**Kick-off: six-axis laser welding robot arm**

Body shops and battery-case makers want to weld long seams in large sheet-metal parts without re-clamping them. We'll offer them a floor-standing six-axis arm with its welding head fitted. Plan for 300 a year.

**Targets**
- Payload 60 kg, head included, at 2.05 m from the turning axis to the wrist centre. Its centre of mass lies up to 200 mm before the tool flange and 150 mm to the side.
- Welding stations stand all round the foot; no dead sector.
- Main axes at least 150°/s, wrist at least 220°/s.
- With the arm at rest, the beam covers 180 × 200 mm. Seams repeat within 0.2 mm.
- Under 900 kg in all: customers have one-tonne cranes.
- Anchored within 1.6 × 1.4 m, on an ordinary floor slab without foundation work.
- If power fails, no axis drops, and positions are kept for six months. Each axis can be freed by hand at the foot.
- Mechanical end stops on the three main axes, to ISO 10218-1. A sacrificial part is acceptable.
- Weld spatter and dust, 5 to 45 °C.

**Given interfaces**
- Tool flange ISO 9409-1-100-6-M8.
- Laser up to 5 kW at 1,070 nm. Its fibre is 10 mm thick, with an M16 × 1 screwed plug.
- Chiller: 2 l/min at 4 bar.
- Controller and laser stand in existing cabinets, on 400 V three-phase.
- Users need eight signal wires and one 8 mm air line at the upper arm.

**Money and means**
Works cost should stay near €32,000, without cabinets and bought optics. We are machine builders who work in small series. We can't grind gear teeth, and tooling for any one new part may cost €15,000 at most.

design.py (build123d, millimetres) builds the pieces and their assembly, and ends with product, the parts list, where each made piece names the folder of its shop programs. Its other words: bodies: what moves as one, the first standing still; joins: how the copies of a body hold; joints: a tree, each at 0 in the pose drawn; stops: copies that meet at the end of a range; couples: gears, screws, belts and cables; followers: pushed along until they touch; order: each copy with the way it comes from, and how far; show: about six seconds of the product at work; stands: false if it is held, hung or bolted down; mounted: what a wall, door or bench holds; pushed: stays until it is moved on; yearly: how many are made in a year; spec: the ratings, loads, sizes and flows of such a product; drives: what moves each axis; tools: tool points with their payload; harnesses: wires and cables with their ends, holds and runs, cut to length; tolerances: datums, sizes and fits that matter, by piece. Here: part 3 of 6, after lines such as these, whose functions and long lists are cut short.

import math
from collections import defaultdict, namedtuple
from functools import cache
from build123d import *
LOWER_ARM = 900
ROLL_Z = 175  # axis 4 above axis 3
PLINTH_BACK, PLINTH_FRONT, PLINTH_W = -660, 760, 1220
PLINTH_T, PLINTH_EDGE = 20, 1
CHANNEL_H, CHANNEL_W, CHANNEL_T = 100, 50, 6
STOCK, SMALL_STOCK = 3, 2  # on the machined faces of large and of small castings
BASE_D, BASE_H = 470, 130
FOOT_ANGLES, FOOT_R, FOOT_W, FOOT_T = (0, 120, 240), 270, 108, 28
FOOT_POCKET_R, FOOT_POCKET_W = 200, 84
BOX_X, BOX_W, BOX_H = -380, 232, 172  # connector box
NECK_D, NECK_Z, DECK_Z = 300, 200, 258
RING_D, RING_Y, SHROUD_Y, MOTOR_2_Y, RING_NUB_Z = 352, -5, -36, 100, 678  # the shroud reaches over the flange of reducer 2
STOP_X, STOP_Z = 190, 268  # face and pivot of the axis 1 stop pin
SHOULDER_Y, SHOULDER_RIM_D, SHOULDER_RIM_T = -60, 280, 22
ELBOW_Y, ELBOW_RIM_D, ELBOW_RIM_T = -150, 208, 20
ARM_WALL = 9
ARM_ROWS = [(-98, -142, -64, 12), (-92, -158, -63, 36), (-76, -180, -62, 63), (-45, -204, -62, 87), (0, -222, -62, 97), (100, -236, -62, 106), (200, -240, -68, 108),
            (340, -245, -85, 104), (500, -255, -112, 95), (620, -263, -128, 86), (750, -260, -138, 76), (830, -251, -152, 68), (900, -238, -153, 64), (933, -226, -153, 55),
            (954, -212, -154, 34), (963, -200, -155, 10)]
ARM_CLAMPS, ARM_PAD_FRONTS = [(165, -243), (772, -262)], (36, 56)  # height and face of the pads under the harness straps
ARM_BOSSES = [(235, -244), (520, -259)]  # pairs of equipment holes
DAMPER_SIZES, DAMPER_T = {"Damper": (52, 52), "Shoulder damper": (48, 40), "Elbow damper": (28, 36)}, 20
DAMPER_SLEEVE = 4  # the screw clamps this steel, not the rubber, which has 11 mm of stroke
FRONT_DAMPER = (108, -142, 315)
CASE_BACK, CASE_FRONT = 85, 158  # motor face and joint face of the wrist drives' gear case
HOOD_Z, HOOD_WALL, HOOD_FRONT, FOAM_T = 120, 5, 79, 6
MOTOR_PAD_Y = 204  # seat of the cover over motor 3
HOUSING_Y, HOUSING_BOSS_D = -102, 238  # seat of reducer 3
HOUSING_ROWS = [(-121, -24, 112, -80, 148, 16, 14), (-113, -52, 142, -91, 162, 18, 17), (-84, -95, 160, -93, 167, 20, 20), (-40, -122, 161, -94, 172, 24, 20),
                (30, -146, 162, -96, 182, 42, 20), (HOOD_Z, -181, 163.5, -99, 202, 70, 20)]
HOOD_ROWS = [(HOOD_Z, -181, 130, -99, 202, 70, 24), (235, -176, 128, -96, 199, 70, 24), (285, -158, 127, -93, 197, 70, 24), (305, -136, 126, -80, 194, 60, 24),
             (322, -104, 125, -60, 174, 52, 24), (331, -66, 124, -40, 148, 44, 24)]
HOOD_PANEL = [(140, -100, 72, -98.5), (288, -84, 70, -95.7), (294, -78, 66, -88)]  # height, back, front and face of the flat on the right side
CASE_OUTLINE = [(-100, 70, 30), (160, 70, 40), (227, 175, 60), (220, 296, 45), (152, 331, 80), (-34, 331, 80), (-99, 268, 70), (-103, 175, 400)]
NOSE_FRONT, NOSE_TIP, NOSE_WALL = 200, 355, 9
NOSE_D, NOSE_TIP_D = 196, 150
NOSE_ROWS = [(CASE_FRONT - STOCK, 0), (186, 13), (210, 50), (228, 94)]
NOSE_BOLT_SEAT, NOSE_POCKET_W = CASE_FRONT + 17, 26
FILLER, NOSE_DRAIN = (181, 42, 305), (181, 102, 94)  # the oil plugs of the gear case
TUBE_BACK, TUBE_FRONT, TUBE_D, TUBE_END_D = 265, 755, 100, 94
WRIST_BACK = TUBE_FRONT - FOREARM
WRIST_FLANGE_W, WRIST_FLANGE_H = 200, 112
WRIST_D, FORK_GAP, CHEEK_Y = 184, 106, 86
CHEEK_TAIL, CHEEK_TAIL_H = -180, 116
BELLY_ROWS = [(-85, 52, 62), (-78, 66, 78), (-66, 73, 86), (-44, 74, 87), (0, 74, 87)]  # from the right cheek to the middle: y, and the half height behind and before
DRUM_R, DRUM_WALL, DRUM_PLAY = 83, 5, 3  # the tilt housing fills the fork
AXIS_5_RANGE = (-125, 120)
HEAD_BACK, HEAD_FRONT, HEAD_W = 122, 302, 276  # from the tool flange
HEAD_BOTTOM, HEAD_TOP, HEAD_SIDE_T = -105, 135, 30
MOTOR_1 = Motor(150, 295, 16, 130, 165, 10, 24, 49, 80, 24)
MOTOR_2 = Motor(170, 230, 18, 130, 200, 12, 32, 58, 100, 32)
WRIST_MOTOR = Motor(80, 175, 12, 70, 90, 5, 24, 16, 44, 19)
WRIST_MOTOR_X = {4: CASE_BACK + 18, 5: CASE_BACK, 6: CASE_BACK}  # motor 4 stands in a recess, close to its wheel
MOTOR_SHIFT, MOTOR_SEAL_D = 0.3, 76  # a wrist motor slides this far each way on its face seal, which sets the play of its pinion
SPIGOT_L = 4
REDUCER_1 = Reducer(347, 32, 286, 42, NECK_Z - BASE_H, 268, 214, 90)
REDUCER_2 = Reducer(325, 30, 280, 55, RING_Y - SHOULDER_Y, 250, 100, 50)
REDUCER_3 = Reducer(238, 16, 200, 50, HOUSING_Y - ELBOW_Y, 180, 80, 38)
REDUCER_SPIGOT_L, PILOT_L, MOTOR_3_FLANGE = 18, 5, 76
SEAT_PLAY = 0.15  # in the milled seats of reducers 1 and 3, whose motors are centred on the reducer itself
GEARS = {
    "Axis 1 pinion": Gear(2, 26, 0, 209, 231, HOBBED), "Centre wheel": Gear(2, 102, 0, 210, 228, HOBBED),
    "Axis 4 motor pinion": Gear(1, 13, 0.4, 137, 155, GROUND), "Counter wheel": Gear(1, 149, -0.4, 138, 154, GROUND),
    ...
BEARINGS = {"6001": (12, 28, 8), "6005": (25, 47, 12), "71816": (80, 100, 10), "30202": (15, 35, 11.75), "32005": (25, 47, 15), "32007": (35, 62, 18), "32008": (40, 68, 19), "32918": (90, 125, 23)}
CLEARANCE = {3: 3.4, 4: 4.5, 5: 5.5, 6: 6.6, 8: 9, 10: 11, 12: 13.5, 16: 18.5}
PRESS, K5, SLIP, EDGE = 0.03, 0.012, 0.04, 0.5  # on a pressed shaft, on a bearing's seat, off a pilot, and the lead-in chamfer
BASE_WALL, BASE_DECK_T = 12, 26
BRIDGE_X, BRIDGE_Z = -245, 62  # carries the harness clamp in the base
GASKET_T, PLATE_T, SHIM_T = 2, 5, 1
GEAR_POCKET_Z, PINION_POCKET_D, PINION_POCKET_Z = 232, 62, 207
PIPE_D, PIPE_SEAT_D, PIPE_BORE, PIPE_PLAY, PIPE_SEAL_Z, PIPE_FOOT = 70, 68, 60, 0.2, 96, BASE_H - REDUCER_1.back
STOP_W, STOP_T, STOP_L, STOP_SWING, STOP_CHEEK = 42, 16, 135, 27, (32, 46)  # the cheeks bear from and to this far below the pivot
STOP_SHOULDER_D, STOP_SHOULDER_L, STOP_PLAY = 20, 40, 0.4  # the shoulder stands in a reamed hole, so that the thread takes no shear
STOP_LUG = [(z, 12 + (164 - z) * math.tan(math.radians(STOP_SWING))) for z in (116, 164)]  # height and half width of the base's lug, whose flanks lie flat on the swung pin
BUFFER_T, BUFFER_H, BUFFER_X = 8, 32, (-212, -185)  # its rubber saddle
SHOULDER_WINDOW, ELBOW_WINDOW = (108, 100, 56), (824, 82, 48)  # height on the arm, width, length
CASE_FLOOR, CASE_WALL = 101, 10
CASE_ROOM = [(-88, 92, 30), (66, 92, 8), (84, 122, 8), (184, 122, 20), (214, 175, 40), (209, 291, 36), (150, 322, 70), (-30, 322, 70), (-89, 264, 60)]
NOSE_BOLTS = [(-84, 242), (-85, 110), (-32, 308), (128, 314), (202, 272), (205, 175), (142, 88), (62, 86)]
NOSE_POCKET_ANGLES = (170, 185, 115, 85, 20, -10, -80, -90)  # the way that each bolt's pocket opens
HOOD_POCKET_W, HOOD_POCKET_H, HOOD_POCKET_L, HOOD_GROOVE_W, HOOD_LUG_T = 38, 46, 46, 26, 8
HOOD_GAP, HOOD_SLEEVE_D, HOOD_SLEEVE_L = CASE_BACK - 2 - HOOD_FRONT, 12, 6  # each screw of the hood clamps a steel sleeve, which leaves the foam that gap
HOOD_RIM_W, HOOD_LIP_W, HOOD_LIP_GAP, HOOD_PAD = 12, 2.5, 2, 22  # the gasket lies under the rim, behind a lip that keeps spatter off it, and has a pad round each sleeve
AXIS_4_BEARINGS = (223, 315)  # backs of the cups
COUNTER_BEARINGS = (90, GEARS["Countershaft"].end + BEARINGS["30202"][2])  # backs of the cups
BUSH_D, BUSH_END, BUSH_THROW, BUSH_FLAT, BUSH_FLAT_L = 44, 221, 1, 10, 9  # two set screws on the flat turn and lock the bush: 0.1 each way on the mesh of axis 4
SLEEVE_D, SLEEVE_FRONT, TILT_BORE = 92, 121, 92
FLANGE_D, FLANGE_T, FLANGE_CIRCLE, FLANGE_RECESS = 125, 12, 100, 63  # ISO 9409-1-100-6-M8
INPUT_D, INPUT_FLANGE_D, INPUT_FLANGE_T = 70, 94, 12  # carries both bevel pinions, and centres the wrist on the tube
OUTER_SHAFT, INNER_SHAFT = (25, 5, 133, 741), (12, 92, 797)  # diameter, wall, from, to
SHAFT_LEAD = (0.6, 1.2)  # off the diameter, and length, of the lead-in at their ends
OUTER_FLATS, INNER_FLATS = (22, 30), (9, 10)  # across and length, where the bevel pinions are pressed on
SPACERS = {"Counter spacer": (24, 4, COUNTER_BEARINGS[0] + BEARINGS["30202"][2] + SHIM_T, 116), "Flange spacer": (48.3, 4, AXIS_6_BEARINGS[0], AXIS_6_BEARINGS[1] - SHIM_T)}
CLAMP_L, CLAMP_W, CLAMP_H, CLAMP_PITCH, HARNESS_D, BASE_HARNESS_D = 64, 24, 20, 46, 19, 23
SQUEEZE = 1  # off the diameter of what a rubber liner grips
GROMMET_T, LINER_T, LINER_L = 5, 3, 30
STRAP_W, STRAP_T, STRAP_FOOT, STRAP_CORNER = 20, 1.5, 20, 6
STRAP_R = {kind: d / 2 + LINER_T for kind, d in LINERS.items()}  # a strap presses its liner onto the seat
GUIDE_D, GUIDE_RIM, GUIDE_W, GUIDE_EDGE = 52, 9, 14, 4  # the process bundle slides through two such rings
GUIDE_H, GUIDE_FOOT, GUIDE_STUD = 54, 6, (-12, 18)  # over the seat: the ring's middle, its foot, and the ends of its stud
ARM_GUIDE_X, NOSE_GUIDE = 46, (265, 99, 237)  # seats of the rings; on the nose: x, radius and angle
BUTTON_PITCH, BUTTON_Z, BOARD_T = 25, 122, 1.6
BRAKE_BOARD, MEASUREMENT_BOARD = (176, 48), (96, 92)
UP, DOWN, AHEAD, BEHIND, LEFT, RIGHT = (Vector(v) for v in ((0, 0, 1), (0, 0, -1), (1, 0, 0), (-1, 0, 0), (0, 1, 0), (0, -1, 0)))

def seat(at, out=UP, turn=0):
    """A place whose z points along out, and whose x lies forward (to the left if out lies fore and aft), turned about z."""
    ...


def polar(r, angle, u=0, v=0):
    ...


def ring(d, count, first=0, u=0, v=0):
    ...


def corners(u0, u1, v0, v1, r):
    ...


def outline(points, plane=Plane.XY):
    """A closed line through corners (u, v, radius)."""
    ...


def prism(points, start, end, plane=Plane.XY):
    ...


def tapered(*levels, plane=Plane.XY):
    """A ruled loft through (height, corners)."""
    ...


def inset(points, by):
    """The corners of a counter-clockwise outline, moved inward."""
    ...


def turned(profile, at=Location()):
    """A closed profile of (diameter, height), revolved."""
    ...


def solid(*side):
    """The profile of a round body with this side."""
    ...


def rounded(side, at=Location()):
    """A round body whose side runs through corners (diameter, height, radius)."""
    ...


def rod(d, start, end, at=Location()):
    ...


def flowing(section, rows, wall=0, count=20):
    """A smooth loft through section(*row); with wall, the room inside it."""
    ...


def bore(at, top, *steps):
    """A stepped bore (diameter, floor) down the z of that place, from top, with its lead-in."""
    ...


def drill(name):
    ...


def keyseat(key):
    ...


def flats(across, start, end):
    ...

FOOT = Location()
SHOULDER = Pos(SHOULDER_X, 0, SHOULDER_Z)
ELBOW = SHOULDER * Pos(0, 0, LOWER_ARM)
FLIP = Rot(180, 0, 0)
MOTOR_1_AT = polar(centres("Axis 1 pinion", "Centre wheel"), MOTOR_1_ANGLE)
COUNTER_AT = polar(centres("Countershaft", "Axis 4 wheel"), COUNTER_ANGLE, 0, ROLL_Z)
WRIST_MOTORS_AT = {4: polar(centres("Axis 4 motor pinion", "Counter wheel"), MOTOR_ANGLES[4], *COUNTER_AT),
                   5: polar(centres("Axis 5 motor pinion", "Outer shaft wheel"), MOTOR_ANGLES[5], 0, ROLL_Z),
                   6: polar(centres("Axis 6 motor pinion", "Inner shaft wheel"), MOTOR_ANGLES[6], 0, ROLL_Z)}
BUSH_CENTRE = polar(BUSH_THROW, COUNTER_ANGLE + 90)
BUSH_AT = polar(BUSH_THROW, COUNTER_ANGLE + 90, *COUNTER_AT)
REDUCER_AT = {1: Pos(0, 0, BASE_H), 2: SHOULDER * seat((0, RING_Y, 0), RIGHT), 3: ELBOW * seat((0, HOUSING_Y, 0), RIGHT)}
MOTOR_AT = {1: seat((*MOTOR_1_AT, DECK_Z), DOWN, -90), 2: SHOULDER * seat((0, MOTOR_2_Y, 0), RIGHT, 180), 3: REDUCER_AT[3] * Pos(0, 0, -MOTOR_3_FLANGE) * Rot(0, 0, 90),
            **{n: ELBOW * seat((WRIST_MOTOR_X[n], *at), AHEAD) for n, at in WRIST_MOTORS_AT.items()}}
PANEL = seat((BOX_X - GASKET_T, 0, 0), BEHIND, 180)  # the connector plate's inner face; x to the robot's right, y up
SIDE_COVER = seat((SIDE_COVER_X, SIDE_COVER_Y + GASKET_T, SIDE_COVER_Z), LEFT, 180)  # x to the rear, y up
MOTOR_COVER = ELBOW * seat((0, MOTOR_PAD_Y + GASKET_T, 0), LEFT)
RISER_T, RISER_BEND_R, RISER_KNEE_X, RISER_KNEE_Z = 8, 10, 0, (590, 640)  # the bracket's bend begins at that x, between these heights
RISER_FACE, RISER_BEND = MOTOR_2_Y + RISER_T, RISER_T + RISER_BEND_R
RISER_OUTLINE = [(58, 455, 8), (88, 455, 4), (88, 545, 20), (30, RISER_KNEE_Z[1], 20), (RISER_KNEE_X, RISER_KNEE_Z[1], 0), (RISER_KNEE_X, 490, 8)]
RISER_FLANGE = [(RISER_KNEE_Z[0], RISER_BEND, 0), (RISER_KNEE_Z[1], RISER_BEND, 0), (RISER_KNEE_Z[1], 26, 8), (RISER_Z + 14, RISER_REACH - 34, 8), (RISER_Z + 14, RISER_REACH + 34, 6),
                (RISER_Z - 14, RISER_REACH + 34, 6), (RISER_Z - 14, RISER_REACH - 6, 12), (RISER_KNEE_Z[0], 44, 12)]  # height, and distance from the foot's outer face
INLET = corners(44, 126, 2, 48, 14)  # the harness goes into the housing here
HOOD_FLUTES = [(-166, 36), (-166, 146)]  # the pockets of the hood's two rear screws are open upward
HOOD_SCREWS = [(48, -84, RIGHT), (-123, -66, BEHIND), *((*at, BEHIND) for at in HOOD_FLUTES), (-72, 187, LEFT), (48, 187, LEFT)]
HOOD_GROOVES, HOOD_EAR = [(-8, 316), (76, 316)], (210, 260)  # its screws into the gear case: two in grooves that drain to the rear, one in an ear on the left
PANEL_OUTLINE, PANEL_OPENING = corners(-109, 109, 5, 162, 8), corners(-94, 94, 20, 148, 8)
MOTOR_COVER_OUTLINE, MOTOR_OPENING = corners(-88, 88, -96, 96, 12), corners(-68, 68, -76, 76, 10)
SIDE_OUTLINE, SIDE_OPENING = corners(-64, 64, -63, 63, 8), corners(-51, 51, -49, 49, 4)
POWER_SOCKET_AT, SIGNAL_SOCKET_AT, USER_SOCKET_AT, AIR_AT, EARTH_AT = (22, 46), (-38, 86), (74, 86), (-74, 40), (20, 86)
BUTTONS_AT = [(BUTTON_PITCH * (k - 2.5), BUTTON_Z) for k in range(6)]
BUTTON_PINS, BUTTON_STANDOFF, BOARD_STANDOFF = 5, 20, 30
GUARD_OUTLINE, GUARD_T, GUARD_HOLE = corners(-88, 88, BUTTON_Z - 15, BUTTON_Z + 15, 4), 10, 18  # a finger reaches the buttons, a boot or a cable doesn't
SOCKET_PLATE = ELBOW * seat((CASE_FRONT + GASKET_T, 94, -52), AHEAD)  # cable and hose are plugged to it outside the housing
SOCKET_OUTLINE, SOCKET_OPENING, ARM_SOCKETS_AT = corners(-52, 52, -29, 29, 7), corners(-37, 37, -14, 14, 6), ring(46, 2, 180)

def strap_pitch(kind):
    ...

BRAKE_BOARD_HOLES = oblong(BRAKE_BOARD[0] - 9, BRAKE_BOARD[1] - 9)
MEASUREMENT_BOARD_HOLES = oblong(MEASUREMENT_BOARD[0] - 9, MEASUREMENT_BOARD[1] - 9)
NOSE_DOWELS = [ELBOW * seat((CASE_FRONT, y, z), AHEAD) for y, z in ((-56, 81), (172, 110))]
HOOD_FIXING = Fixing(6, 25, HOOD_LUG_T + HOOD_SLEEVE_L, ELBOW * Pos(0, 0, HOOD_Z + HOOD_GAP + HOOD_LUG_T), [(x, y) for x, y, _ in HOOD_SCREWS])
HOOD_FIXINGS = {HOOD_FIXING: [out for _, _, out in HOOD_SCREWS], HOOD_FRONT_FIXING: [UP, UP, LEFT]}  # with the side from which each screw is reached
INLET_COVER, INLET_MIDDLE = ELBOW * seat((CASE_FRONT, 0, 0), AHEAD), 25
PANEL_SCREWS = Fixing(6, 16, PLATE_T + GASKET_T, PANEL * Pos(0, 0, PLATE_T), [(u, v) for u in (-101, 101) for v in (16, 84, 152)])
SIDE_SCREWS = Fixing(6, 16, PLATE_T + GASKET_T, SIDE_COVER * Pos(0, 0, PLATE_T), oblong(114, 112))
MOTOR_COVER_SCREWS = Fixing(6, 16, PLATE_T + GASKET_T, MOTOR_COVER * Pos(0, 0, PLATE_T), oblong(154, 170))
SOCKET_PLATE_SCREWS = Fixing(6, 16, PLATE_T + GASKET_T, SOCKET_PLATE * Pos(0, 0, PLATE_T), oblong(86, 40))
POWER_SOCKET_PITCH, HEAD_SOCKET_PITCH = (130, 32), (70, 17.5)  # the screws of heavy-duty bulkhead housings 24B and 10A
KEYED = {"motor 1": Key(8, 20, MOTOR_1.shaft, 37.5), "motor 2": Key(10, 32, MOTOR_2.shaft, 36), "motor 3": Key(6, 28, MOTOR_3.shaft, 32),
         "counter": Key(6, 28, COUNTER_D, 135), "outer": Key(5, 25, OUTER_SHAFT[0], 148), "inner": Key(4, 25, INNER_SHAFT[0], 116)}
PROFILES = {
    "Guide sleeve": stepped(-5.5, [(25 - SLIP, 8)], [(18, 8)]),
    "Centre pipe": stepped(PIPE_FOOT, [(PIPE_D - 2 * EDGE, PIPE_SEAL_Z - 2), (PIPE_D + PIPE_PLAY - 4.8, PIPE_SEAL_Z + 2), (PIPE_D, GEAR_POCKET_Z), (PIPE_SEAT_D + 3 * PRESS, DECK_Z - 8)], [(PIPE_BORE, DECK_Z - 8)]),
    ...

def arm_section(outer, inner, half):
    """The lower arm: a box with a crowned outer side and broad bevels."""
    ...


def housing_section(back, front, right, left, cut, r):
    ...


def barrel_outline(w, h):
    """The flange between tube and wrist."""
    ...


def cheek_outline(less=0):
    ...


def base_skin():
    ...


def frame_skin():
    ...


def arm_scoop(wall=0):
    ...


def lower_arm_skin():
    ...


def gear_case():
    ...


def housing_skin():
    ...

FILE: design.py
def hood_groove(y, z, wall=0):
    """With wall, the metal round it."""
    half, floor, end = HOOD_GROOVE_W / 2 + wall, z - 12 - wall, HOOD_FRONT - HOOD_LUG_T - SMALL_STOCK + 4 * wall
    return tapered(*((x, [(y - half, floor, 7 + wall), (y + half, floor, 7 + wall), (y + half + 1.5, z + 24, 0), (y - half - 1.5, z + 24, 0)]) for x in (HOOD_ROWS[0][1], end)), plane=Plane.YZ)


@cache
def hood_skin():
    with BuildPart() as skin:
        add(flowing(housing_section, HOOD_ROWS))
        add(tapered(*((z, corners(back, front, y, -70, 5)) for z, back, front, y in HOOD_PANEL)))
        add([hood_groove(*at) for at in HOOD_GROOVES], mode=Mode.SUBTRACT)
        y, z = HOOD_EAR
        ear = [(y - 15, z - 20, 0), (y + 11, z - 15, 8), (y + 11, z + 15, 8), (y - 15, z + 20, 0)]
        add(prism(ear, HOOD_FRONT - HOOD_LUG_T - SMALL_STOCK, HOOD_FRONT + SMALL_STOCK, Plane.YZ))
    return skin.part


def nose_dome(wall=0):
    """With wall, the room inside it."""
    def section(share):
        return inset([((1 - share) * y, ROLL_Z + (1 - share) * (z - ROLL_Z), (1 - share) * corner) for y, z, corner in CASE_OUTLINE], wall * (1 - share / 2) - share * NOSE_D / 2)
    return Solid.make_loft([outline(section(way / 100), Plane.YZ.offset(x - 0.7 * wall)) for x, way in NOSE_ROWS])


def nose_pockets(wall=0):
    """They open outward, for the bolts, the oil plugs and the set screws of the bush; with wall, the metal round them."""
    places = [(NOSE_BOLT_SEAT + 1, *at, angle, NOSE_POCKET_W, 40) for at, angle in zip(NOSE_BOLTS, NOSE_POCKET_ANGLES)]
    places += [(x + 1, y, z, angle, NOSE_POCKET_W - 2, 10) for (x, y, z), angle in ((FILLER, 90), (NOSE_DRAIN, -90))] + [(BUSH_END - 13, BUSH_AT[0], BUSH_AT[1] + 52, 90, 42, 8)]
    pockets = []
    for floor, y, z, angle, wide, under in places:
        levels = [(height, corners(-half, 70, -half, half, min(half - 0.5, 13 + wall))) for height, half in ((-under * bool(wall), wide / 2 + wall - 2 * bool(wall)), (120, wide / 2 + wall + 4))]
        pockets.append(seat((floor, y, z), AHEAD, angle) * tapered(*levels))
    return pockets


@cache
def nose_skin():
    with BuildPart() as skin:
        add(nose_dome())
        add(rounded([(NOSE_D - 3, 220, 0), (NOSE_D - 4, 240, 40), (NOSE_TIP_D + 6, 322, 100), (NOSE_TIP_D - 2, NOSE_TIP + STOCK, 7)], seat((0, 0, ROLL_Z), AHEAD, -20)))
        add(rounded([(64, 190, 0), (62, BUSH_END + 8, 5)], seat((0, *BUSH_AT), AHEAD, -135)))  # boss of the eccentric bush
        x, r, angle = NOSE_GUIDE
        add(seat((0, 0, ROLL_Z), AHEAD, angle) * tapered((205, corners(70, r + 2.5, -15, 15, 6)), (x + 12, corners(70, r + 1, -13, 13, 5))))  # pad of the guide ring
        add(nose_pockets(), mode=Mode.SUBTRACT)
    return skin.part


@cache
def tube_skin():
    """Along z, which is the upper arm's x."""
    with BuildPart() as skin:
        add(turned([(0, TUBE_BACK - STOCK), (TUBE_D - 4, TUBE_BACK - STOCK), (TUBE_D - 4, 334), (TUBE_D + 5, 338), (TUBE_D + 5, 353), (132, 355), (132, 364), (TUBE_D + 12, 376), (TUBE_D + 2, 396), (TUBE_END_D, 660),
                    (TUBE_END_D, 716), (TUBE_END_D + 10, 730), (TUBE_END_D + 24, 735), (240, 738), (240, TUBE_FRONT + STOCK), (0, TUBE_FRONT + STOCK)]))
        add(prism(corners(-150, 150, -150, 150, 0), 700, 780).cut(prism(barrel_outline(WRIST_FLANGE_W, WRIST_FLANGE_H), 690, 790)), mode=Mode.SUBTRACT)
    return skin.part


def belly_section(behind, before):
    side = [(CHEEK_TAIL - 10, 22 + behind / 3, 3), (-158, behind, 36), (-10, before, 3)]
    return [(x, -z, r) for x, z, r in side] + side[::-1]


def fork_gap():
    """The room in which the tilt housing turns, and the way of its sleeve and of the tool flange to both ends of the range."""
    r = DRUM_R + DRUM_PLAY
    with BuildPart() as gap:
        add(rod(2 * r, -FORK_GAP / 2, FORK_GAP / 2, seat((0, 0, 0), LEFT)))
        add(prism([(*polar(140, -AXIS_5_RANGE[0] + 3), 0), (0, 0, 0), (*polar(140, -AXIS_5_RANGE[1] - 3), 0), (r + 20, -r, 0), (r + 20, r, 0)], -FORK_GAP / 2, FORK_GAP / 2, Plane.XZ))
        sleeve, flange = SLEEVE_D + 2 * DRUM_PLAY, FLANGE_D + 2 * DRUM_PLAY
        for angle in AXIS_5_RANGE:
            add(turned(solid((sleeve, 60), (sleeve, 114), (flange, SLEEVE_FRONT), (flange, 170)), Rot(0, angle, 0) * seat((0, 0, 0), AHEAD, math.copysign(90, angle))))
    return gap.part


@cache
def wrist_skin():
    with BuildPart() as skin:
        back, front = WRIST_BACK - STOCK - 1, CHEEK_TAIL - 1
        add(prism(barrel_outline(WRIST_FLANGE_W, WRIST_FLANGE_H), back - 1, front + 1, Plane.YZ))
        add(prism([(back, 0, 0), (back + 1.5, -60, 0), (front - 1.5, -60, 0), (front, 0, 0), (front - 1.5, 60, 0), (back + 1.5, 60, 0)], -110, 110, Plane.XZ), mode=Mode.INTERSECT)  # draft
        add(prism(corners(CHEEK_TAIL - 6, CHEEK_TAIL + 12, -38, 38, 0), -CHEEK_Y - 2, CHEEK_Y + 2, Plane.XZ))
        add(Plane.XZ * flowing(belly_section, BELLY_ROWS + [(-y, *halves) for y, *halves in BELLY_ROWS[-2::-1]], count=15))
        add(fork_gap(), mode=Mode.SUBTRACT)
        for start, end in ((FORK_GAP / 2, CHEEK_Y + STOCK), (-CHEEK_Y - STOCK, -FORK_GAP / 2)):
            extrude(Plane.XZ.offset(start) * cheek_outline(), end - start, dir=RIGHT)
        for side in (-1, 1):
            add(rounded([(24, -4, 0), (12, 3, 3)], seat((WRIST_D / 2, side * 68, 0), AHEAD)))  # nub on the rim
    return skin.part


def head_side_levels(wall=0):
    """From the case outward, in the plane of the case's section."""
    return [(-STOCK - wall, corners(HEAD_BACK + wall, HEAD_FRONT - wall, HEAD_BOTTOM + wall, HEAD_TOP - wall, 5)),
            (12 - wall / 3, corners(HEAD_BACK + 0.5 + wall, HEAD_FRONT - 0.5 - wall, HEAD_BOTTOM + 0.5 + wall, HEAD_TOP - 0.5 - wall, 5)),
            (HEAD_SIDE_T - wall, corners(HEAD_BACK + 1 + wall, HEAD_FRONT - 42, HEAD_BOTTOM + 18 + wall / 2, HEAD_TOP - 18 - wall / 2, 5))]


# ================================================================ plinth and base
PLINTH_OUTLINE = corners(PLINTH_BACK, PLINTH_FRONT, -PLINTH_W / 2, PLINTH_W / 2, 6)


def make_plinth_plate():
    with BuildPart() as plate:
        add(prism(PLINTH_OUTLINE, -PLINTH_T, 0))
        chamfer(plate.edges().filter_by(Plane.XY), PLINTH_EDGE)
        drill("Plinth plate")
    return plate.part


SIDE_CHANNEL_L = PLINTH_FRONT - PLINTH_BACK - 20
CROSS_CHANNEL_L = PLINTH_W - 2 * CHANNEL_W


def channel(length):
    with BuildPart() as beam:
        with BuildSketch(Plane.YZ):
            Rectangle(CHANNEL_W, CHANNEL_H, align=Align.MIN)
            with Locations((CHANNEL_T, CHANNEL_T)):
                Rectangle(CHANNEL_W, CHANNEL_H - 2 * CHANNEL_T, align=Align.MIN, mode=Mode.SUBTRACT)
        extrude(amount=length / 2, both=True)
    return beam.part


def make_side_channel():
    with BuildPart() as beam:
        add(channel(SIDE_CHANNEL_L))
        drill("Side channel")
    return beam.part


def make_cross_channel():
    return channel(CROSS_CHANNEL_L)


@cache
def base_room():
    inner, half = BASE_D - 2 * BASE_WALL, BOX_W / 2 - BASE_WALL - 2
    with BuildPart() as room:
        add(turned(solid((inner, -10), (inner - 6, 88), (inner - 60, BASE_H - BASE_DECK_T), (REDUCER_1.body - 2 * STOCK, BASE_H - BASE_DECK_T), (REDUCER_1.body - 2 * STOCK, BASE_H + 10)), Rot(0, 0, 180)))
        with PolarLocations(0, len(FOOT_ANGLES)):
            add(prism(corners(FOOT_POCKET_R - 16, 300, -FOOT_W / 2 - 2, FOOT_W / 2 + 2, 16), -20, BASE_H), mode=Mode.SUBTRACT)
        add(prism([(BOX_X + 20, 16, 8), (-216, 16, 0), (-216, 104, 10), (-244, BOX_H - BASE_WALL, 10), (BOX_X + 20, BOX_H - BASE_WALL, 8)], -half + 1, half - 1, Plane.XZ))
        add(prism(corners(-half, half, -10, 100, 6), -290, -150, Plane.YZ))
        add(prism(PANEL_OPENING, -30, 4, Plane(PANEL)))
        add(prism(SIDE_OPENING, -30, 4, Plane(SIDE_COVER)))
        add(prism(corners(BRIDGE_X - 18, BRIDGE_X + 18, BRIDGE_Z, BRIDGE_Z + 14, 4), -42, half + 5, Plane.XZ), mode=Mode.SUBTRACT)
    return room.part


BASE_BORE = (FOOT, BASE_H, (REDUCER_1.body + SEAT_PLAY, BASE_H - BASE_DECK_T - 1))


def make_base():
    with BuildPart() as base:
        add(base_skin())
        add(base_room(), mode=Mode.SUBTRACT)
        split(bisect_by=Plane.XY)
        add(rod(356, BASE_H, BASE_H + 10), mode=Mode.SUBTRACT)
        add(bore(*BASE_BORE), mode=Mode.SUBTRACT)
        drill("Base")
    return base.part


def connector_plate_blank():
    with BuildSketch() as blank:
        add(Face(outline(PANEL_OUTLINE)))
        with Locations(POWER_SOCKET_AT):
            RectangleRounded(POWER_SOCKET_PITCH[0] - 18, 35, 3, mode=Mode.SUBTRACT)
        for points, d in (([SIGNAL_SOCKET_AT], 20.3), ([USER_SOCKET_AT, AIR_AT], 16.3), (BUTTONS_AT, 12.3), (screw_points(PANEL_SCREWS, PANEL), CLEARANCE[6])):
            with Locations(*points):
                Circle(d / 2, mode=Mode.SUBTRACT)
    return blank.sketch


def make_connector_plate():
    with BuildPart() as plate:
        extrude(connector_plate_blank(), PLATE_T)
        drill("Connector plate")
    return plate.part


def make_button_guard():
    with BuildPart() as guard:
        with BuildSketch():
            add(Face(outline(GUARD_OUTLINE)))
            with Locations(*BUTTONS_AT):
                Circle(GUARD_HOLE / 2, mode=Mode.SUBTRACT)
        extrude(amount=GUARD_T)
        drill("Button guard")
    return guard.part


def screw_points(screws, piece):
    return [(s.position.X, s.position.Y) for s in screws.on(piece)]


def cover_blank(rim, points, opening=None):
    with BuildSketch() as blank:
        add(Face(outline(rim), [outline(opening)] if opening else []))
        with Locations(*points):
            Circle(CLEARANCE[6] / 2, mode=Mode.SUBTRACT)
    return blank.sketch


def make_board_cover():
    with BuildPart() as cover:
        extrude(cover_blank(SIDE_OUTLINE, screw_points(SIDE_SCREWS, SIDE_COVER)), PLATE_T)
        drill("Board cover")
    return cover.part


def make_connector_gasket():
    with BuildPart() as gasket:
        extrude(cover_blank(PANEL_OUTLINE, screw_points(PANEL_SCREWS, PANEL), PANEL_OPENING), GASKET_T)
    return gasket.part


def make_board_cover_gasket():
    with BuildPart() as gasket:
        extrude(cover_blank(SIDE_OUTLINE, screw_points(SIDE_SCREWS, SIDE_COVER), SIDE_OPENING), GASKET_T)
    return gasket.part


def make_motor_cover():
    with BuildPart() as cover:
        extrude(cover_blank(MOTOR_COVER_OUTLINE, screw_points(MOTOR_COVER_SCREWS, MOTOR_COVER)), PLATE_T)
    return cover.part


def make_motor_cover_gasket():
    with BuildPart() as gasket:
        extrude(cover_blank(MOTOR_COVER_OUTLINE, screw_points(MOTOR_COVER_SCREWS, MOTOR_COVER), MOTOR_OPENING), GASKET_T)
    return gasket.part


def make_socket_plate():
    with BuildPart() as plate:
        extrude(cover_blank(SOCKET_OUTLINE, screw_points(SOCKET_PLATE_SCREWS, SOCKET_PLATE)), PLATE_T)
        with Locations(*ARM_SOCKETS_AT):
            Cylinder(16.3 / 2, 3 * PLATE_T, mode=Mode.SUBTRACT)
    return plate.part


def make_socket_gasket():
    with BuildPart() as gasket:
        extrude(cover_blank(SOCKET_OUTLINE, screw_points(SOCKET_PLATE_SCREWS, SOCKET_PLATE), SOCKET_OPENING), GASKET_T)
    return gasket.part


def bare_board(size, holes, pins=()):
    with BuildPart() as board:
        with BuildSketch():
            Rectangle(*size)
            for points, d in ((holes, 3.2), (pins, 1.3)):
                if points:
                    with Locations(*points):
                        Circle(d / 2, mode=Mode.SUBTRACT)
        extrude(amount=BOARD_T)
    return board.part


def make_brake_release_board():
    return bare_board(BRAKE_BOARD, BRAKE_BOARD_HOLES, [(u + side * BUTTON_PINS / 2, 0) for u, _ in BUTTONS_AT for side in (-1, 1)])


def make_measurement_board():
    return bare_board(MEASUREMENT_BOARD, MEASUREMENT_BOARD_HOLES)


# ================================================================ frame
PEDESTAL_HOLLOW, STOP_FACE = [(59, 266, 10), (142, 266, 10), (156, 310, 10), (57, 326, 10)], corners(STOP_X, STOP_X + 22, -30, 30, 10.5)


@cache
def frame_room():
    with BuildPart() as room:
        add(turned(solid((REDUCER_2.body - 2 * STOCK, -50), (REDUCER_2.body - 2 * STOCK, 54), (250, 62), (216, 67), (MOTOR_2.spigot - 2 * STOCK, 84), (MOTOR_2.spigot - 2 * STOCK, MOTOR_2_Y + 8)),
                   SHOULDER * seat((0, 0, 0), LEFT, -90)))
        add(rod(REDUCER_2.flange + 9, -RING_Y + STOCK - 0.5, 70, SHOULDER * seat((0, 0, 0), RIGHT, 90)))  # inside the shroud
        add(tapered((24, [(62, 268, 10), (138, 268, 10), (150, 306, 10), (60, 322, 10)]), (-100, PEDESTAL_HOLLOW), plane=Plane.XZ))  # hollow of the pedestal
        add(rod(REDUCER_1.pilot - 2 * STOCK, NECK_Z - 12, GEAR_POCKET_Z - STOCK))
        add(rod(PIPE_SEAT_D - 2 * STOCK, NECK_Z, DECK_Z + 10))
    return room.part


DECK = [(-220, -170, 0), (58, -170, 0), (58, -100, 11), (-14, -100, 0), (-14, -56, 11), (-48, -56, 0), (-48, 170, 0), (-220, 170, 0)]  # the machined part of the frame's top


def make_frame():
    with BuildPart() as frame:
        add(frame_skin())
        add(frame_room(), mode=Mode.SUBTRACT)
        split(bisect_by=Plane.XY.offset(NECK_Z))
        add(prism(DECK, DECK_Z, DECK_Z + 12), mode=Mode.SUBTRACT)
        add(rod(REDUCER_2.flange + 6, 0, 10, REDUCER_AT[2]), mode=Mode.SUBTRACT)
        add(rod(260, -10, 0, MOTOR_AT[2]), mode=Mode.SUBTRACT)
        add(prism(STOP_FACE, NECK_Z, STOP_Z + STOP_W / 2 + 3), mode=Mode.SUBTRACT)
        for place, top, *steps in FRAME_BORES:
            add(bore(place, top, *steps), mode=Mode.SUBTRACT)
        drill("Frame")
    return frame.part


FRAME_BORES = [(FLIP, -NECK_Z, (REDUCER_1.pilot, -GEAR_POCKET_Z), (PIPE_SEAT_D, -DECK_Z - 8)),
               (Pos(*MOTOR_1_AT), DECK_Z, (MOTOR_1.spigot, DECK_Z - SPIGOT_L - 1), (PINION_POCKET_D, PINION_POCKET_Z)),
               (REDUCER_AT[2], 0, (REDUCER_2.body, -REDUCER_SPIGOT_L - 2)), (MOTOR_AT[2] * FLIP, 0, (MOTOR_2.spigot, -19))]

def make_riser_bracket():
    with BuildPart() as bracket:
        add(prism(RISER_OUTLINE, 0, RISER_T))
        revolve(Face(outline(corners(*RISER_KNEE_Z, 0, RISER_T, 0), Plane.YZ.offset(RISER_KNEE_X))), Axis((RISER_KNEE_X, 0, RISER_BEND), LEFT), 90)
        add(prism(RISER_FLANGE, RISER_KNEE_X - RISER_BEND, RISER_KNEE_X - RISER_BEND_R, Plane.YZ))
        drill("Riser bracket")
    return bracket.part


def make_stop_pin():
    """It swings aside on the base's buffer, so that axis 1 reaches 180 degrees both ways; 2 degrees on, it lies against a cheek of the frame.
    In a crash it bends round that cheek, takes up 4 kJ, and is replaced."""
    half = STOP_W / 2
    with BuildPart() as pin:
        with BuildSketch():
            add(Face(outline([(-half, -STOP_L, 5), (half, -STOP_L, 5), (half, half, half - 1), (-half, half, half - 1)])))
            Circle((STOP_SHOULDER_D + STOP_PLAY) / 2, mode=Mode.SUBTRACT)
        extrude(amount=STOP_T)
    return pin.part


def make_stop_buffer():
    (low, wide), (top, half) = STOP_LUG
    foot, swing = half + (wide - half) * BUFFER_H / (top - low), math.radians(STOP_SWING)
    more = BUFFER_T / math.cos(swing)
    side = [(half, 0, 0), (foot, -BUFFER_H, 0), (foot + more - 1, -BUFFER_H, 0), (foot + more - 1, 1 / math.tan(swing) - BUFFER_H, 0), (half + more - BUFFER_T * math.tan(swing), BUFFER_T, 4)]
    with BuildPart() as buffer:
        add(prism(side + [(-u, v, r) for u, v, r in side[::-1]], 0, BUFFER_X[1] - BUFFER_X[0]))
    return buffer.part


# ================================================================ lower arm
def arm_window(z, w, h, start, end):
    return Solid.extrude(Face(Wire([Edge.make_ellipse(w / 2, h / 2, Plane((0, start, z), AHEAD, RIGHT))])), LEFT * (end - start))


@cache
def lower_arm_room():
    with BuildPart() as room:
        add(flowing(arm_section, [(-84, -172, -62, 52), *ARM_ROWS[3:-2], (950, -216, -154, 42)], ARM_WALL, 36))
        for z, y, d, t, pilot in ((0, SHOULDER_Y, SHOULDER_RIM_D, SHOULDER_RIM_T, REDUCER_2.pilot), (LOWER_ARM, ELBOW_Y, ELBOW_RIM_D, ELBOW_RIM_T, REDUCER_3.pilot)):
            place = seat((0, y, z), RIGHT, -90 if z == 0 else 90)
            add(turned(solid((d + 90, -30), (d, t + 1)), place), mode=Mode.SUBTRACT)
            add(rod(pilot - 2 * STOCK, -10, t + 5, place))
        add(arm_scoop(ARM_WALL - 1), mode=Mode.SUBTRACT)
        ribs = [tapered(*((x, corners(y - 6, y + 19 + more, z - 10 - more, z + 10 + more, 4)) for x, more in ((-90, 0), (0, 2), (90, 0))), plane=Plane.YZ) for z, y in ARM_BOSSES]
        add(ribs, mode=Mode.SUBTRACT)  # each joins a pair of bosses, and feeds the lower one in the mould
        x, y, z = FRONT_DAMPER
        add(tapered(*((deep - x, corners(y - half, y + half, z - half, z + half, 6)) for deep, half in ((ARM_WALL, 19), (ARM_WALL + 20, 23))), plane=Plane.YZ))  # the vise's pad is hollow
        add(arm_window(*SHOULDER_WINDOW, -260, -200))
        add(arm_window(*ELBOW_WINDOW, -275, -215))
    return room.part


def make_lower_arm():
    with BuildPart() as arm:
        add(lower_arm_skin())
        add(lower_arm_room(), mode=Mode.SUBTRACT)
        for z, y, d, pilot in ((0, SHOULDER_Y, SHOULDER_RIM_D, REDUCER_2.pilot), (LOWER_ARM, ELBOW_Y, ELBOW_RIM_D, REDUCER_3.pilot)):
            add(rod(d + 6, 0, 20, seat((0, y, z), LEFT)), mode=Mode.SUBTRACT)
            add(bore(seat((0, y, z), LEFT), 0, (pilot, -PILOT_L - 2)), mode=Mode.SUBTRACT)
        for (z, y), front in zip(ARM_CLAMPS, ARM_PAD_FRONTS):
            add(prism(corners(-40, front + 4, z - 20, z + 20, 11), -y, -y + 6, Plane.XZ), mode=Mode.SUBTRACT)
        drill("Lower arm")
    return arm.part


def damper(name):
    u, v = (size / 2 for size in DAMPER_SIZES[name])
    with BuildPart() as block:
        add(tapered((0, corners(-u, u, -v, v, 5)), (DAMPER_T, corners(1 - u, u - 1, 1 - v, v - 1, 5))))
        add(turned(solid((9.6, 0), (9.6, DAMPER_SLEEVE + 0.5), (13, DAMPER_SLEEVE + 0.5), (14, DAMPER_T))), mode=Mode.SUBTRACT)
    return block.part


def make_damper():
    return damper("Damper")


def make_shoulder_damper():
    return damper("Shoulder damper")


def make_elbow_damper():
    return damper("Elbow damper")


def make_base_clamp():
    with BuildPart() as clamp:
        add(prism(corners(-CLAMP_L / 2, CLAMP_L / 2, 0, CLAMP_H, 2), -CLAMP_W / 2, CLAMP_W / 2, Plane.XZ))
        add(rod(2 * STRAP_R["Base"], -CLAMP_W, CLAMP_W, seat((0, 0, CLAMP_H), LEFT, -90)), mode=Mode.SUBTRACT)
        drill("Base clamp")
    return clamp.part


def strap(kind):
    r, t, half = STRAP_R[kind], STRAP_T, STRAP_R[kind] + STRAP_FOOT
    with BuildPart() as bow:
        with BuildSketch(Plane.XZ):
            with Locations((0, r)):
                Circle(r + t)
            Rectangle(2 * (r + t), r, align=(Align.CENTER, Align.MIN))
            Rectangle(2 * half, t, align=(Align.CENTER, Align.MIN))
            split(bisect_by=Plane.XZ, keep=Keep.BOTTOM)
            SlotCenterToCenter(2 * r, 2 * r, 90, mode=Mode.SUBTRACT)
            for x, y, bend in ((r, 0, 2 * t), (r + t, t, t)):
                fillet([v for v in vertices() if math.hypot(abs(v.X) - x, v.Y - y) < 0.01], bend)
        extrude(amount=STRAP_W / 2, both=True)
        fillet([edge for edge in bow.edges().filter_by(Axis.Z) if abs(edge.center().X) > half - 1], STRAP_CORNER)
        with Locations(*ring(strap_pitch(kind), 2)):
            Hole(CLEARANCE[6] / 2)
    return bow.part


def make_harness_strap():
    return strap("Harness")


def make_bundle_strap():
    return strap("Bundle")


def guide_outline():
    with BuildSketch() as eye:
        Circle(GUIDE_D / 2 + GUIDE_RIM)
        Rectangle(GUIDE_W + 4, GUIDE_H + GUIDE_FOOT, align=(Align.CENTER, Align.MAX))
        fillet([v for v in eye.vertices() if -GUIDE_H < v.Y < -GUIDE_RIM], 10)
        Circle(GUIDE_D / 2, mode=Mode.SUBTRACT)
    return eye.face()


def make_guide_ring():
    with BuildPart() as guide:
        extrude(guide_outline(), GUIDE_W / 2, both=True)
        fillet([edge for edge in guide.edges().filter_by(Plane.XY) if edge.center().Y > -GUIDE_H], GUIDE_EDGE)
        split(bisect_by=Plane.XZ.offset(GUIDE_H - GUIDE_FOOT), keep=Keep.BOTTOM)
        drill("Guide ring")
    return guide.part


# ================================================================ arm housing
def gear_room(start, end):
    with BuildPart() as room:
        add(prism(CASE_ROOM, start, end, Plane.YZ))
        add([rod(32, start - 1, end + 1, seat((0, *at), AHEAD)) for at in NOSE_BOLTS], mode=Mode.SUBTRACT)
        y, z = WRIST_MOTORS_AT[4]
        add(prism(corners(y - 52, y + 90, z - 54, z + 90, 20), CASE_BACK, CASE_FLOOR + WRIST_MOTOR_X[4] - CASE_BACK, Plane.YZ), mode=Mode.SUBTRACT)  # back of motor 4's recess
        add([rod(18, CASE_BACK, CASE_FLOOR + 6, seat((0, *at), AHEAD)) for at in HOOD_GROOVES], mode=Mode.SUBTRACT)  # the hood's threads end in these, short of the oil
    return room.part.solids().sort_by(SortBy.VOLUME)[-1]


def deck_outline(by):
    back, _, right, left, cut, r = HOUSING_ROWS[-1][1:]
    return inset(housing_section(back, CASE_BACK - 4 + by, right, left, cut, r + by), by)


@cache
def housing_room():
    wall = 8
    with BuildPart() as room:
        add(flowing(housing_section, HOUSING_ROWS, wall))
        add(prism(corners(-200, CASE_FRONT - CASE_WALL, -120, 220, 0), -130, HOOD_Z - 14), mode=Mode.INTERSECT)
        add(gear_case(), mode=Mode.SUBTRACT)
        add(rod(HOUSING_BOSS_D + 4, -30, 10, seat((0, HOUSING_Y, 0), RIGHT)), mode=Mode.SUBTRACT)
        add([rod(20, -24, 0, at) for at in MOTOR_COVER_SCREWS.on(ELBOW, -MOTOR_COVER_SCREWS.grip)], mode=Mode.SUBTRACT)
        add([rod(18, HOOD_Z - 24, HOOD_Z, Pos(x, y)) for x, y, _ in HOOD_SCREWS], mode=Mode.SUBTRACT)  # the hood's threads are blind
        add(prism(MOTOR_OPENING, -MOTOR_PAD_Y - 4, -120, Plane.XZ))
        add(prism(corners(90, 176, 56, 104, 10), 60, 128, Plane.YZ))  # the harness's way under the gear case
        add(prism(deck_outline(26), HOOD_Z - 16, HOOD_Z + 1))
        add(rod(REDUCER_3.body - 2 * STOCK, -36, 10, seat((0, HOUSING_Y, 0), RIGHT)))
        add(gear_room(CASE_FLOOR, CASE_FRONT + 12))
        add(prism(inset(MOTOR_SEATS[4], -1), CASE_BACK - 3, WRIST_MOTOR_X[4] - 2, Plane.YZ))
    return room.part


HOUSING_BORES = [(seat((0, HOUSING_Y, 0), RIGHT), 0, (REDUCER_3.body + SEAT_PLAY, -31)),
                 *((seat((WRIST_MOTOR_X[n], *at), BEHIND), 0, (MOTOR_SEAL_D, -1.6), (WRIST_MOTOR.spigot + 2 * MOTOR_SHIFT, -SPIGOT_L - 0.5), (28, CASE_BACK - CASE_FLOOR - 1)) for n, at in WRIST_MOTORS_AT.items()),
                 (seat((0, 0, ROLL_Z), AHEAD), CASE_FLOOR, (BEARINGS["6001"][1], INNER_SHAFT[1] - 0.5), (22, INNER_SHAFT[1] - 2)),  # the bearing floats in it, over a relief for its inner ring
                 (seat((0, *COUNTER_AT), AHEAD), CASE_FLOOR, (BEARINGS["30202"][1] - K5, COUNTER_BEARINGS[0]), (29, COUNTER_BEARINGS[0] - 1))]
MOTOR_SEATS = {n: corners(y - 43, y + 43, z - 43, z + 43, 11) for n, (y, z) in WRIST_MOTORS_AT.items()}


def make_arm_housing():
    with BuildPart() as housing:
        add(housing_skin())
        add(housing_room(), mode=Mode.SUBTRACT)
        split(bisect_by=Plane.YZ.offset(CASE_FRONT), keep=Keep.BOTTOM)
        add(rod(HOUSING_BOSS_D + 4, 0, 10, seat((0, HOUSING_Y, 0), RIGHT)), mode=Mode.SUBTRACT)
        for n, points in MOTOR_SEATS.items():
            add(prism(points, CASE_BACK - 3, WRIST_MOTOR_X[n], Plane.YZ), mode=Mode.SUBTRACT)
        add(prism(INLET, CASE_FRONT - CASE_WALL - 1, CASE_FRONT, Plane.YZ), mode=Mode.SUBTRACT)
        add(prism(SOCKET_OPENING, -GASKET_T - CASE_WALL - 1, 0, Plane(ELBOW.inverse() * SOCKET_PLATE)), mode=Mode.SUBTRACT)
        add([bore(*seat_) for seat_ in HOUSING_BORES], mode=Mode.SUBTRACT)
        drill("Arm housing")
    return housing.part


def hood_pocket(x, y, way, wall=0):
    half, floor = HOOD_POCKET_W / 2 + wall, HOOD_Z + HOOD_GAP + HOOD_LUG_T
    roof = HOOD_ROWS[3][0] if (x, y) in HOOD_FLUTES else floor + HOOD_POCKET_H
    return prism(corners(-half, half, floor + SMALL_STOCK - 4 * wall, roof + wall, 7 + wall), -11 - wall, HOOD_POCKET_L, Plane((x, y, 0), UP.cross(way), way))


HOOD_SEAT, HOOD_SEAT_BACK = corners(-12, 12, 0, 14, 5.5), -7  # milled from the side, under the head of each screw
HOOD_SEATS = [Plane(at.position, Plane(at).z_dir.cross(out), out) for screws, sides in HOOD_FIXINGS.items() for at, out in zip(screws.on(ELBOW), sides)]
HOOD_RIM = housing_section(*HOOD_ROWS[0][1:])


@cache
def hood_room():
    with BuildPart() as room:
        add(flowing(housing_section, [(HOOD_Z - 12, *HOOD_ROWS[0][1:]), *HOOD_ROWS[1:3], *((z - 4, *rest) for z, *rest in HOOD_ROWS[3:-1]), HOOD_ROWS[-1]], HOOD_WALL))
        rim = [(HOOD_Z - 8, HOOD_RIM_W), (HOOD_Z + 8, HOOD_RIM_W), (HOOD_Z + 20, HOOD_WALL - 1)]
        add(prism(HOOD_RIM, rim[0][0], rim[-1][0]).cut(tapered(*((z, inset(HOOD_RIM, by)) for z, by in rim))), mode=Mode.SUBTRACT)
        add([hood_groove(*at, HOOD_WALL) for at in HOOD_GROOVES], mode=Mode.SUBTRACT)
        add([hood_pocket(*at, HOOD_WALL) for at in HOOD_SCREWS], mode=Mode.SUBTRACT)
        add([hood_pocket(*at) for at in HOOD_SCREWS])
        add(prism(corners(-110, 215, HOOD_Z - 7, 340, 0), HOOD_FRONT + SMALL_STOCK, 140, Plane.YZ))  # the open front
    return room.part


def make_hood():
    with BuildPart() as hood:
        add(hood_skin())
        add(hood_room(), mode=Mode.SUBTRACT)
        split(bisect_by=Plane.XY.offset(HOOD_Z + HOOD_LIP_GAP))
        split(bisect_by=Plane.YZ.offset(HOOD_FRONT), keep=Keep.BOTTOM)
        add(prism(inset(HOOD_RIM, HOOD_LIP_W), HOOD_Z, HOOD_Z + HOOD_GAP), mode=Mode.SUBTRACT)
        add([prism(HOOD_SEAT, HOOD_SEAT_BACK, HOOD_POCKET_L, plane) for plane in HOOD_SEATS], mode=Mode.SUBTRACT)
        drill("Hood")
    return hood.part


def make_hood_gasket():
    """Self-adhesive closed-cell NBR foam on the deck; the hood's rim squeezes it by a third. Its pads hold the sleeves."""
    edge = inset(HOOD_RIM, HOOD_LIP_W + 0.5)
    with BuildPart() as gasket:
        with BuildSketch():
            add(Face(outline(edge), [outline(inset(HOOD_RIM, HOOD_RIM_W))]))
            with Locations(*screw_points(HOOD_FIXING, ELBOW)):
                Circle(HOOD_PAD / 2)
                Circle(HOOD_SLEEVE_D / 2, mode=Mode.SUBTRACT)
            split(bisect_by=Plane.YZ.offset(HOOD_FRONT + HOOD_GAP), keep=Keep.BOTTOM)
        extrude(amount=FOAM_T)
    return gasket.part


def make_hood_seal():
    """The same foam on the gear case; the hood's front edge squeezes it by a third, and its feet press into the gasket."""
    rim = [(row[4], row[0], 3) for row in HOOD_ROWS] + [(row[3], row[0], 3) for row in HOOD_ROWS[::-1]]
    rim = [(y, z - 30 * (z == HOOD_Z), r) for y, z, r in rim]
    with BuildPart() as seal:
        with BuildSketch():
            add(Face(outline(rim), [outline(inset(rim, 9))]))
            with Locations(*HOOD_GROOVES):
                Circle(HOOD_PAD / 2)
            with Locations(Pos(*HOOD_EAR) * Pos(-3, 0)):
                SlotCenterToCenter(6, HOOD_PAD)
            with Locations(*HOOD_GROOVES, HOOD_EAR):
                Circle(HOOD_SLEEVE_D / 2, mode=Mode.SUBTRACT)
            split(bisect_by=Plane.XZ.offset(-HOOD_Z - HOOD_GAP), keep=Keep.BOTTOM)
        extrude(amount=FOAM_T)
    return seal.part


def inlet_mouth(more=0, foot=0):
    return [(-17 - more, foot, 0), (17 + more, foot, 0), (15 + more, 25.5 + more, 13), (-15 - more, 25.5 + more, 13)]


def make_grommet():
    """Slit, to go round the harness; it fills the mouth of the inlet cover."""
    with BuildPart() as grommet:
        with BuildSketch():
            with Locations((0, -STRAP_R["Harness"])):
                add(Face(outline(inlet_mouth(0.4))))
            Circle((HARNESS_D - SQUEEZE) / 2, mode=Mode.SUBTRACT)
            Rectangle(HARNESS_D, 0.5, align=(Align.MIN, Align.CENTER), mode=Mode.SUBTRACT)
        extrude(amount=GROMMET_T)
    return grommet.part


GROMMET = INLET_COVER * seat((19.5, INLET_MIDDLE, STRAP_R["Harness"]), AHEAD)
# height, right and left end, half width, corner radius at the left end
INLET_ROWS = [(-SMALL_STOCK, 16, 142, 41, 34), (8, 16.5, 140.5, 39.5, 33), (18, 17, 135, 34, 29), (26, 18, 124, 26, 22), (31, 20, 106, 15, 12)]
INLET_ROOM_ROWS = [(-SMALL_STOCK - 1, 26, 132, 24, 18), (10, 26.5, 130, 23, 17), (19, 27, 123, 20, 15), (25, 28, 106, 13, 10)]


def inlet_section(right, left, half, r):
    return [(x, INLET_MIDDLE + side * half, corner) for x, side, corner in ((right, -1, r / 3), (left, -1, r), (left, 1, r), (right, 1, r / 3))]


@cache
def inlet_skin():
    return flowing(inlet_section, INLET_ROWS, count=8)


def inlet_room():
    with BuildPart() as room:
        add(flowing(inlet_section, INLET_ROOM_ROWS, count=7))
        add(Pos(0, INLET_MIDDLE) * prism(inlet_mouth(foot=-SMALL_STOCK - 1), 10, 44, Plane.YZ))
    return room.part


def make_inlet_cover():
    with BuildPart() as cover:
        add(inlet_skin())
        add(inlet_room(), mode=Mode.SUBTRACT)
        split(bisect_by=Plane.XY)
        drill("Inlet cover")
    return cover.part


WHEEL_POCKET_D, WHEEL_POCKET_X = 176, GEARS["Countershaft"].end
CUP_SEAT_D = BEARINGS["32918"][1] - 2 * PRESS  # the cups stay tight in the warm aluminium
NOSE_BORES = [(seat((0, 0, ROLL_Z), BEHIND), -CASE_FRONT, (WHEEL_POCKET_D, -WHEEL_POCKET_X), (CUP_SEAT_D, -AXIS_4_BEARINGS[0])),
              (seat((0, *BUSH_AT), BEHIND), -NOSE_FRONT + 12, (BUSH_D, -BUSH_END)),
              (seat((0, 0, ROLL_Z), AHEAD), NOSE_TIP, (CUP_SEAT_D, AXIS_4_BEARINGS[1]))]


@cache
def nose_room():
    with BuildPart() as room:
        add(nose_dome(NOSE_WALL))
        add(nose_pockets(NOSE_WALL - 2), mode=Mode.SUBTRACT)
        for at, d in (((0, ROLL_Z), NOSE_D), (BUSH_AT, 64)):  # round the bearings
            add(turned(solid((d, NOSE_FRONT - 12), (d + 4, 250)), seat((0, *at), AHEAD, -135)), mode=Mode.SUBTRACT)
        add([turned(solid((22, -12), (26, 50)), ELBOW.inverse() * at) for at in NOSE_DOWELS], mode=Mode.SUBTRACT)
        add(turned(solid((WHEEL_POCKET_D - 2 * STOCK, CASE_FRONT - 10), (WHEEL_POCKET_D - 2 * STOCK, WHEEL_POCKET_X - STOCK), (116, WHEEL_POCKET_X - STOCK), (116, 232), (158, 242), (136, 298), (116, 306), (116, NOSE_TIP + 10)),
                   seat((0, 0, ROLL_Z), AHEAD, 45)))
    return room.part


def make_nose():
    with BuildPart() as nose:
        add(nose_skin())
        add(nose_room(), mode=Mode.SUBTRACT)
        split(bisect_by=Plane.YZ.offset(CASE_FRONT))
        split(bisect_by=Plane.YZ.offset(NOSE_TIP), keep=Keep.BOTTOM)
        for seat_ in NOSE_BORES:
            add(bore(*seat_), mode=Mode.SUBTRACT)
        drill("Nose")
    return nose.part


# ================================================================ upper arm and wrist
@cache
def tube_room():
    return turned(solid((41, TUBE_BACK - 10), (41, 296), (66, 312), (70, 345), (82, 396), (76, 660), (74, 726), (INPUT_D - 2 * STOCK, 736), (INPUT_D - 2 * STOCK, TUBE_FRONT + 10)))


TUBE_TURNED = [(89, TUBE_BACK), (90 + K5, TUBE_BACK + EDGE), (90 + K5, 338), (98, 338), (TUBE_D, 340), (TUBE_D, NOSE_TIP + 2), (140, NOSE_TIP + 2)]  # bearing seat, seal track, collar
TUBE_BORES = [(FLIP, -TUBE_BACK, (48, -TUBE_BACK - 5)), (FOOT, TUBE_FRONT, (INPUT_D, TUBE_FRONT - 27))]


def make_tubular_shaft():
    with BuildPart() as tube:
        add(tube_skin())
        add(tube_room(), mode=Mode.SUBTRACT)
        split(bisect_by=Plane.XY.offset(TUBE_FRONT), keep=Keep.BOTTOM)
        add(turned([(0, TUBE_BACK), *TUBE_TURNED, (140, TUBE_BACK - 10), (0, TUBE_BACK - 10)]), mode=Mode.SUBTRACT)
        add([bore(*seat_) for seat_ in TUBE_BORES], mode=Mode.SUBTRACT)
        drill("Tubular shaft")
    return tube.part


def spacer(name):
    d, wall, start, end = SPACERS[name]
    with BuildPart() as tube:
        with BuildSketch(Plane.XY.offset(start)):
            Circle(d / 2)
            Circle(d / 2 - wall, mode=Mode.SUBTRACT)
        extrude(amount=end - start)
    return tube.part


def make_counter_spacer():
    return spacer("Counter spacer")


def make_flange_spacer():
    return spacer("Flange spacer")


BUSH_BORE = (Pos(*BUSH_CENTRE).inverse() * FLIP, -WHEEL_POCKET_X, (BEARINGS["30202"][1] - K5, -COUNTER_BEARINGS[1]), (29, -COUNTER_BEARINGS[1] - 0.75))
BUSH_STEP = corners(-BUSH_D, BUSH_D, BUSH_FLAT, BUSH_D, 0)


def make_eccentric_bush():
    with BuildPart() as bush:
        add(turned(PROFILES["Eccentric bush"]))
        add(bore(*BUSH_BORE), mode=Mode.SUBTRACT)
        add(prism(BUSH_STEP, BUSH_END - BUSH_FLAT_L, BUSH_END), mode=Mode.SUBTRACT)
    return bush.part


def shaft_side(d, start, end):
    less, long = SHAFT_LEAD
    return [(d - less, start), (d, start + long), (d, end - long), (d - less, end)]


def make_outer_drive_shaft():
    d, wall, start, end = OUTER_SHAFT
    with BuildPart() as shaft:
        add(turned([(d - 2 * wall, start), *shaft_side(d, start, end), (d - 2 * wall, end)], Rot(0, 0, 90)))
        add(keyseat(KEYED["outer"]), mode=Mode.SUBTRACT)
        add(flats(OUTER_FLATS[0], end - OUTER_FLATS[1], end), mode=Mode.SUBTRACT)
    return shaft.part


def make_inner_drive_shaft():
    end = INNER_SHAFT[2]
    with BuildPart() as shaft:
        add(turned(solid(*shaft_side(*INNER_SHAFT)), Rot(0, 0, 90)))
        add(keyseat(KEYED["inner"]), mode=Mode.SUBTRACT)
        add(flats(INNER_FLATS[0], end - INNER_FLATS[1], end), mode=Mode.SUBTRACT)
    return shaft.part


BELLY_HOLLOW = [(-180, 43, 3), (-99, 43, 4), (-124, 55, 10), (-136, 67, 8), (-156, 65, 20)]
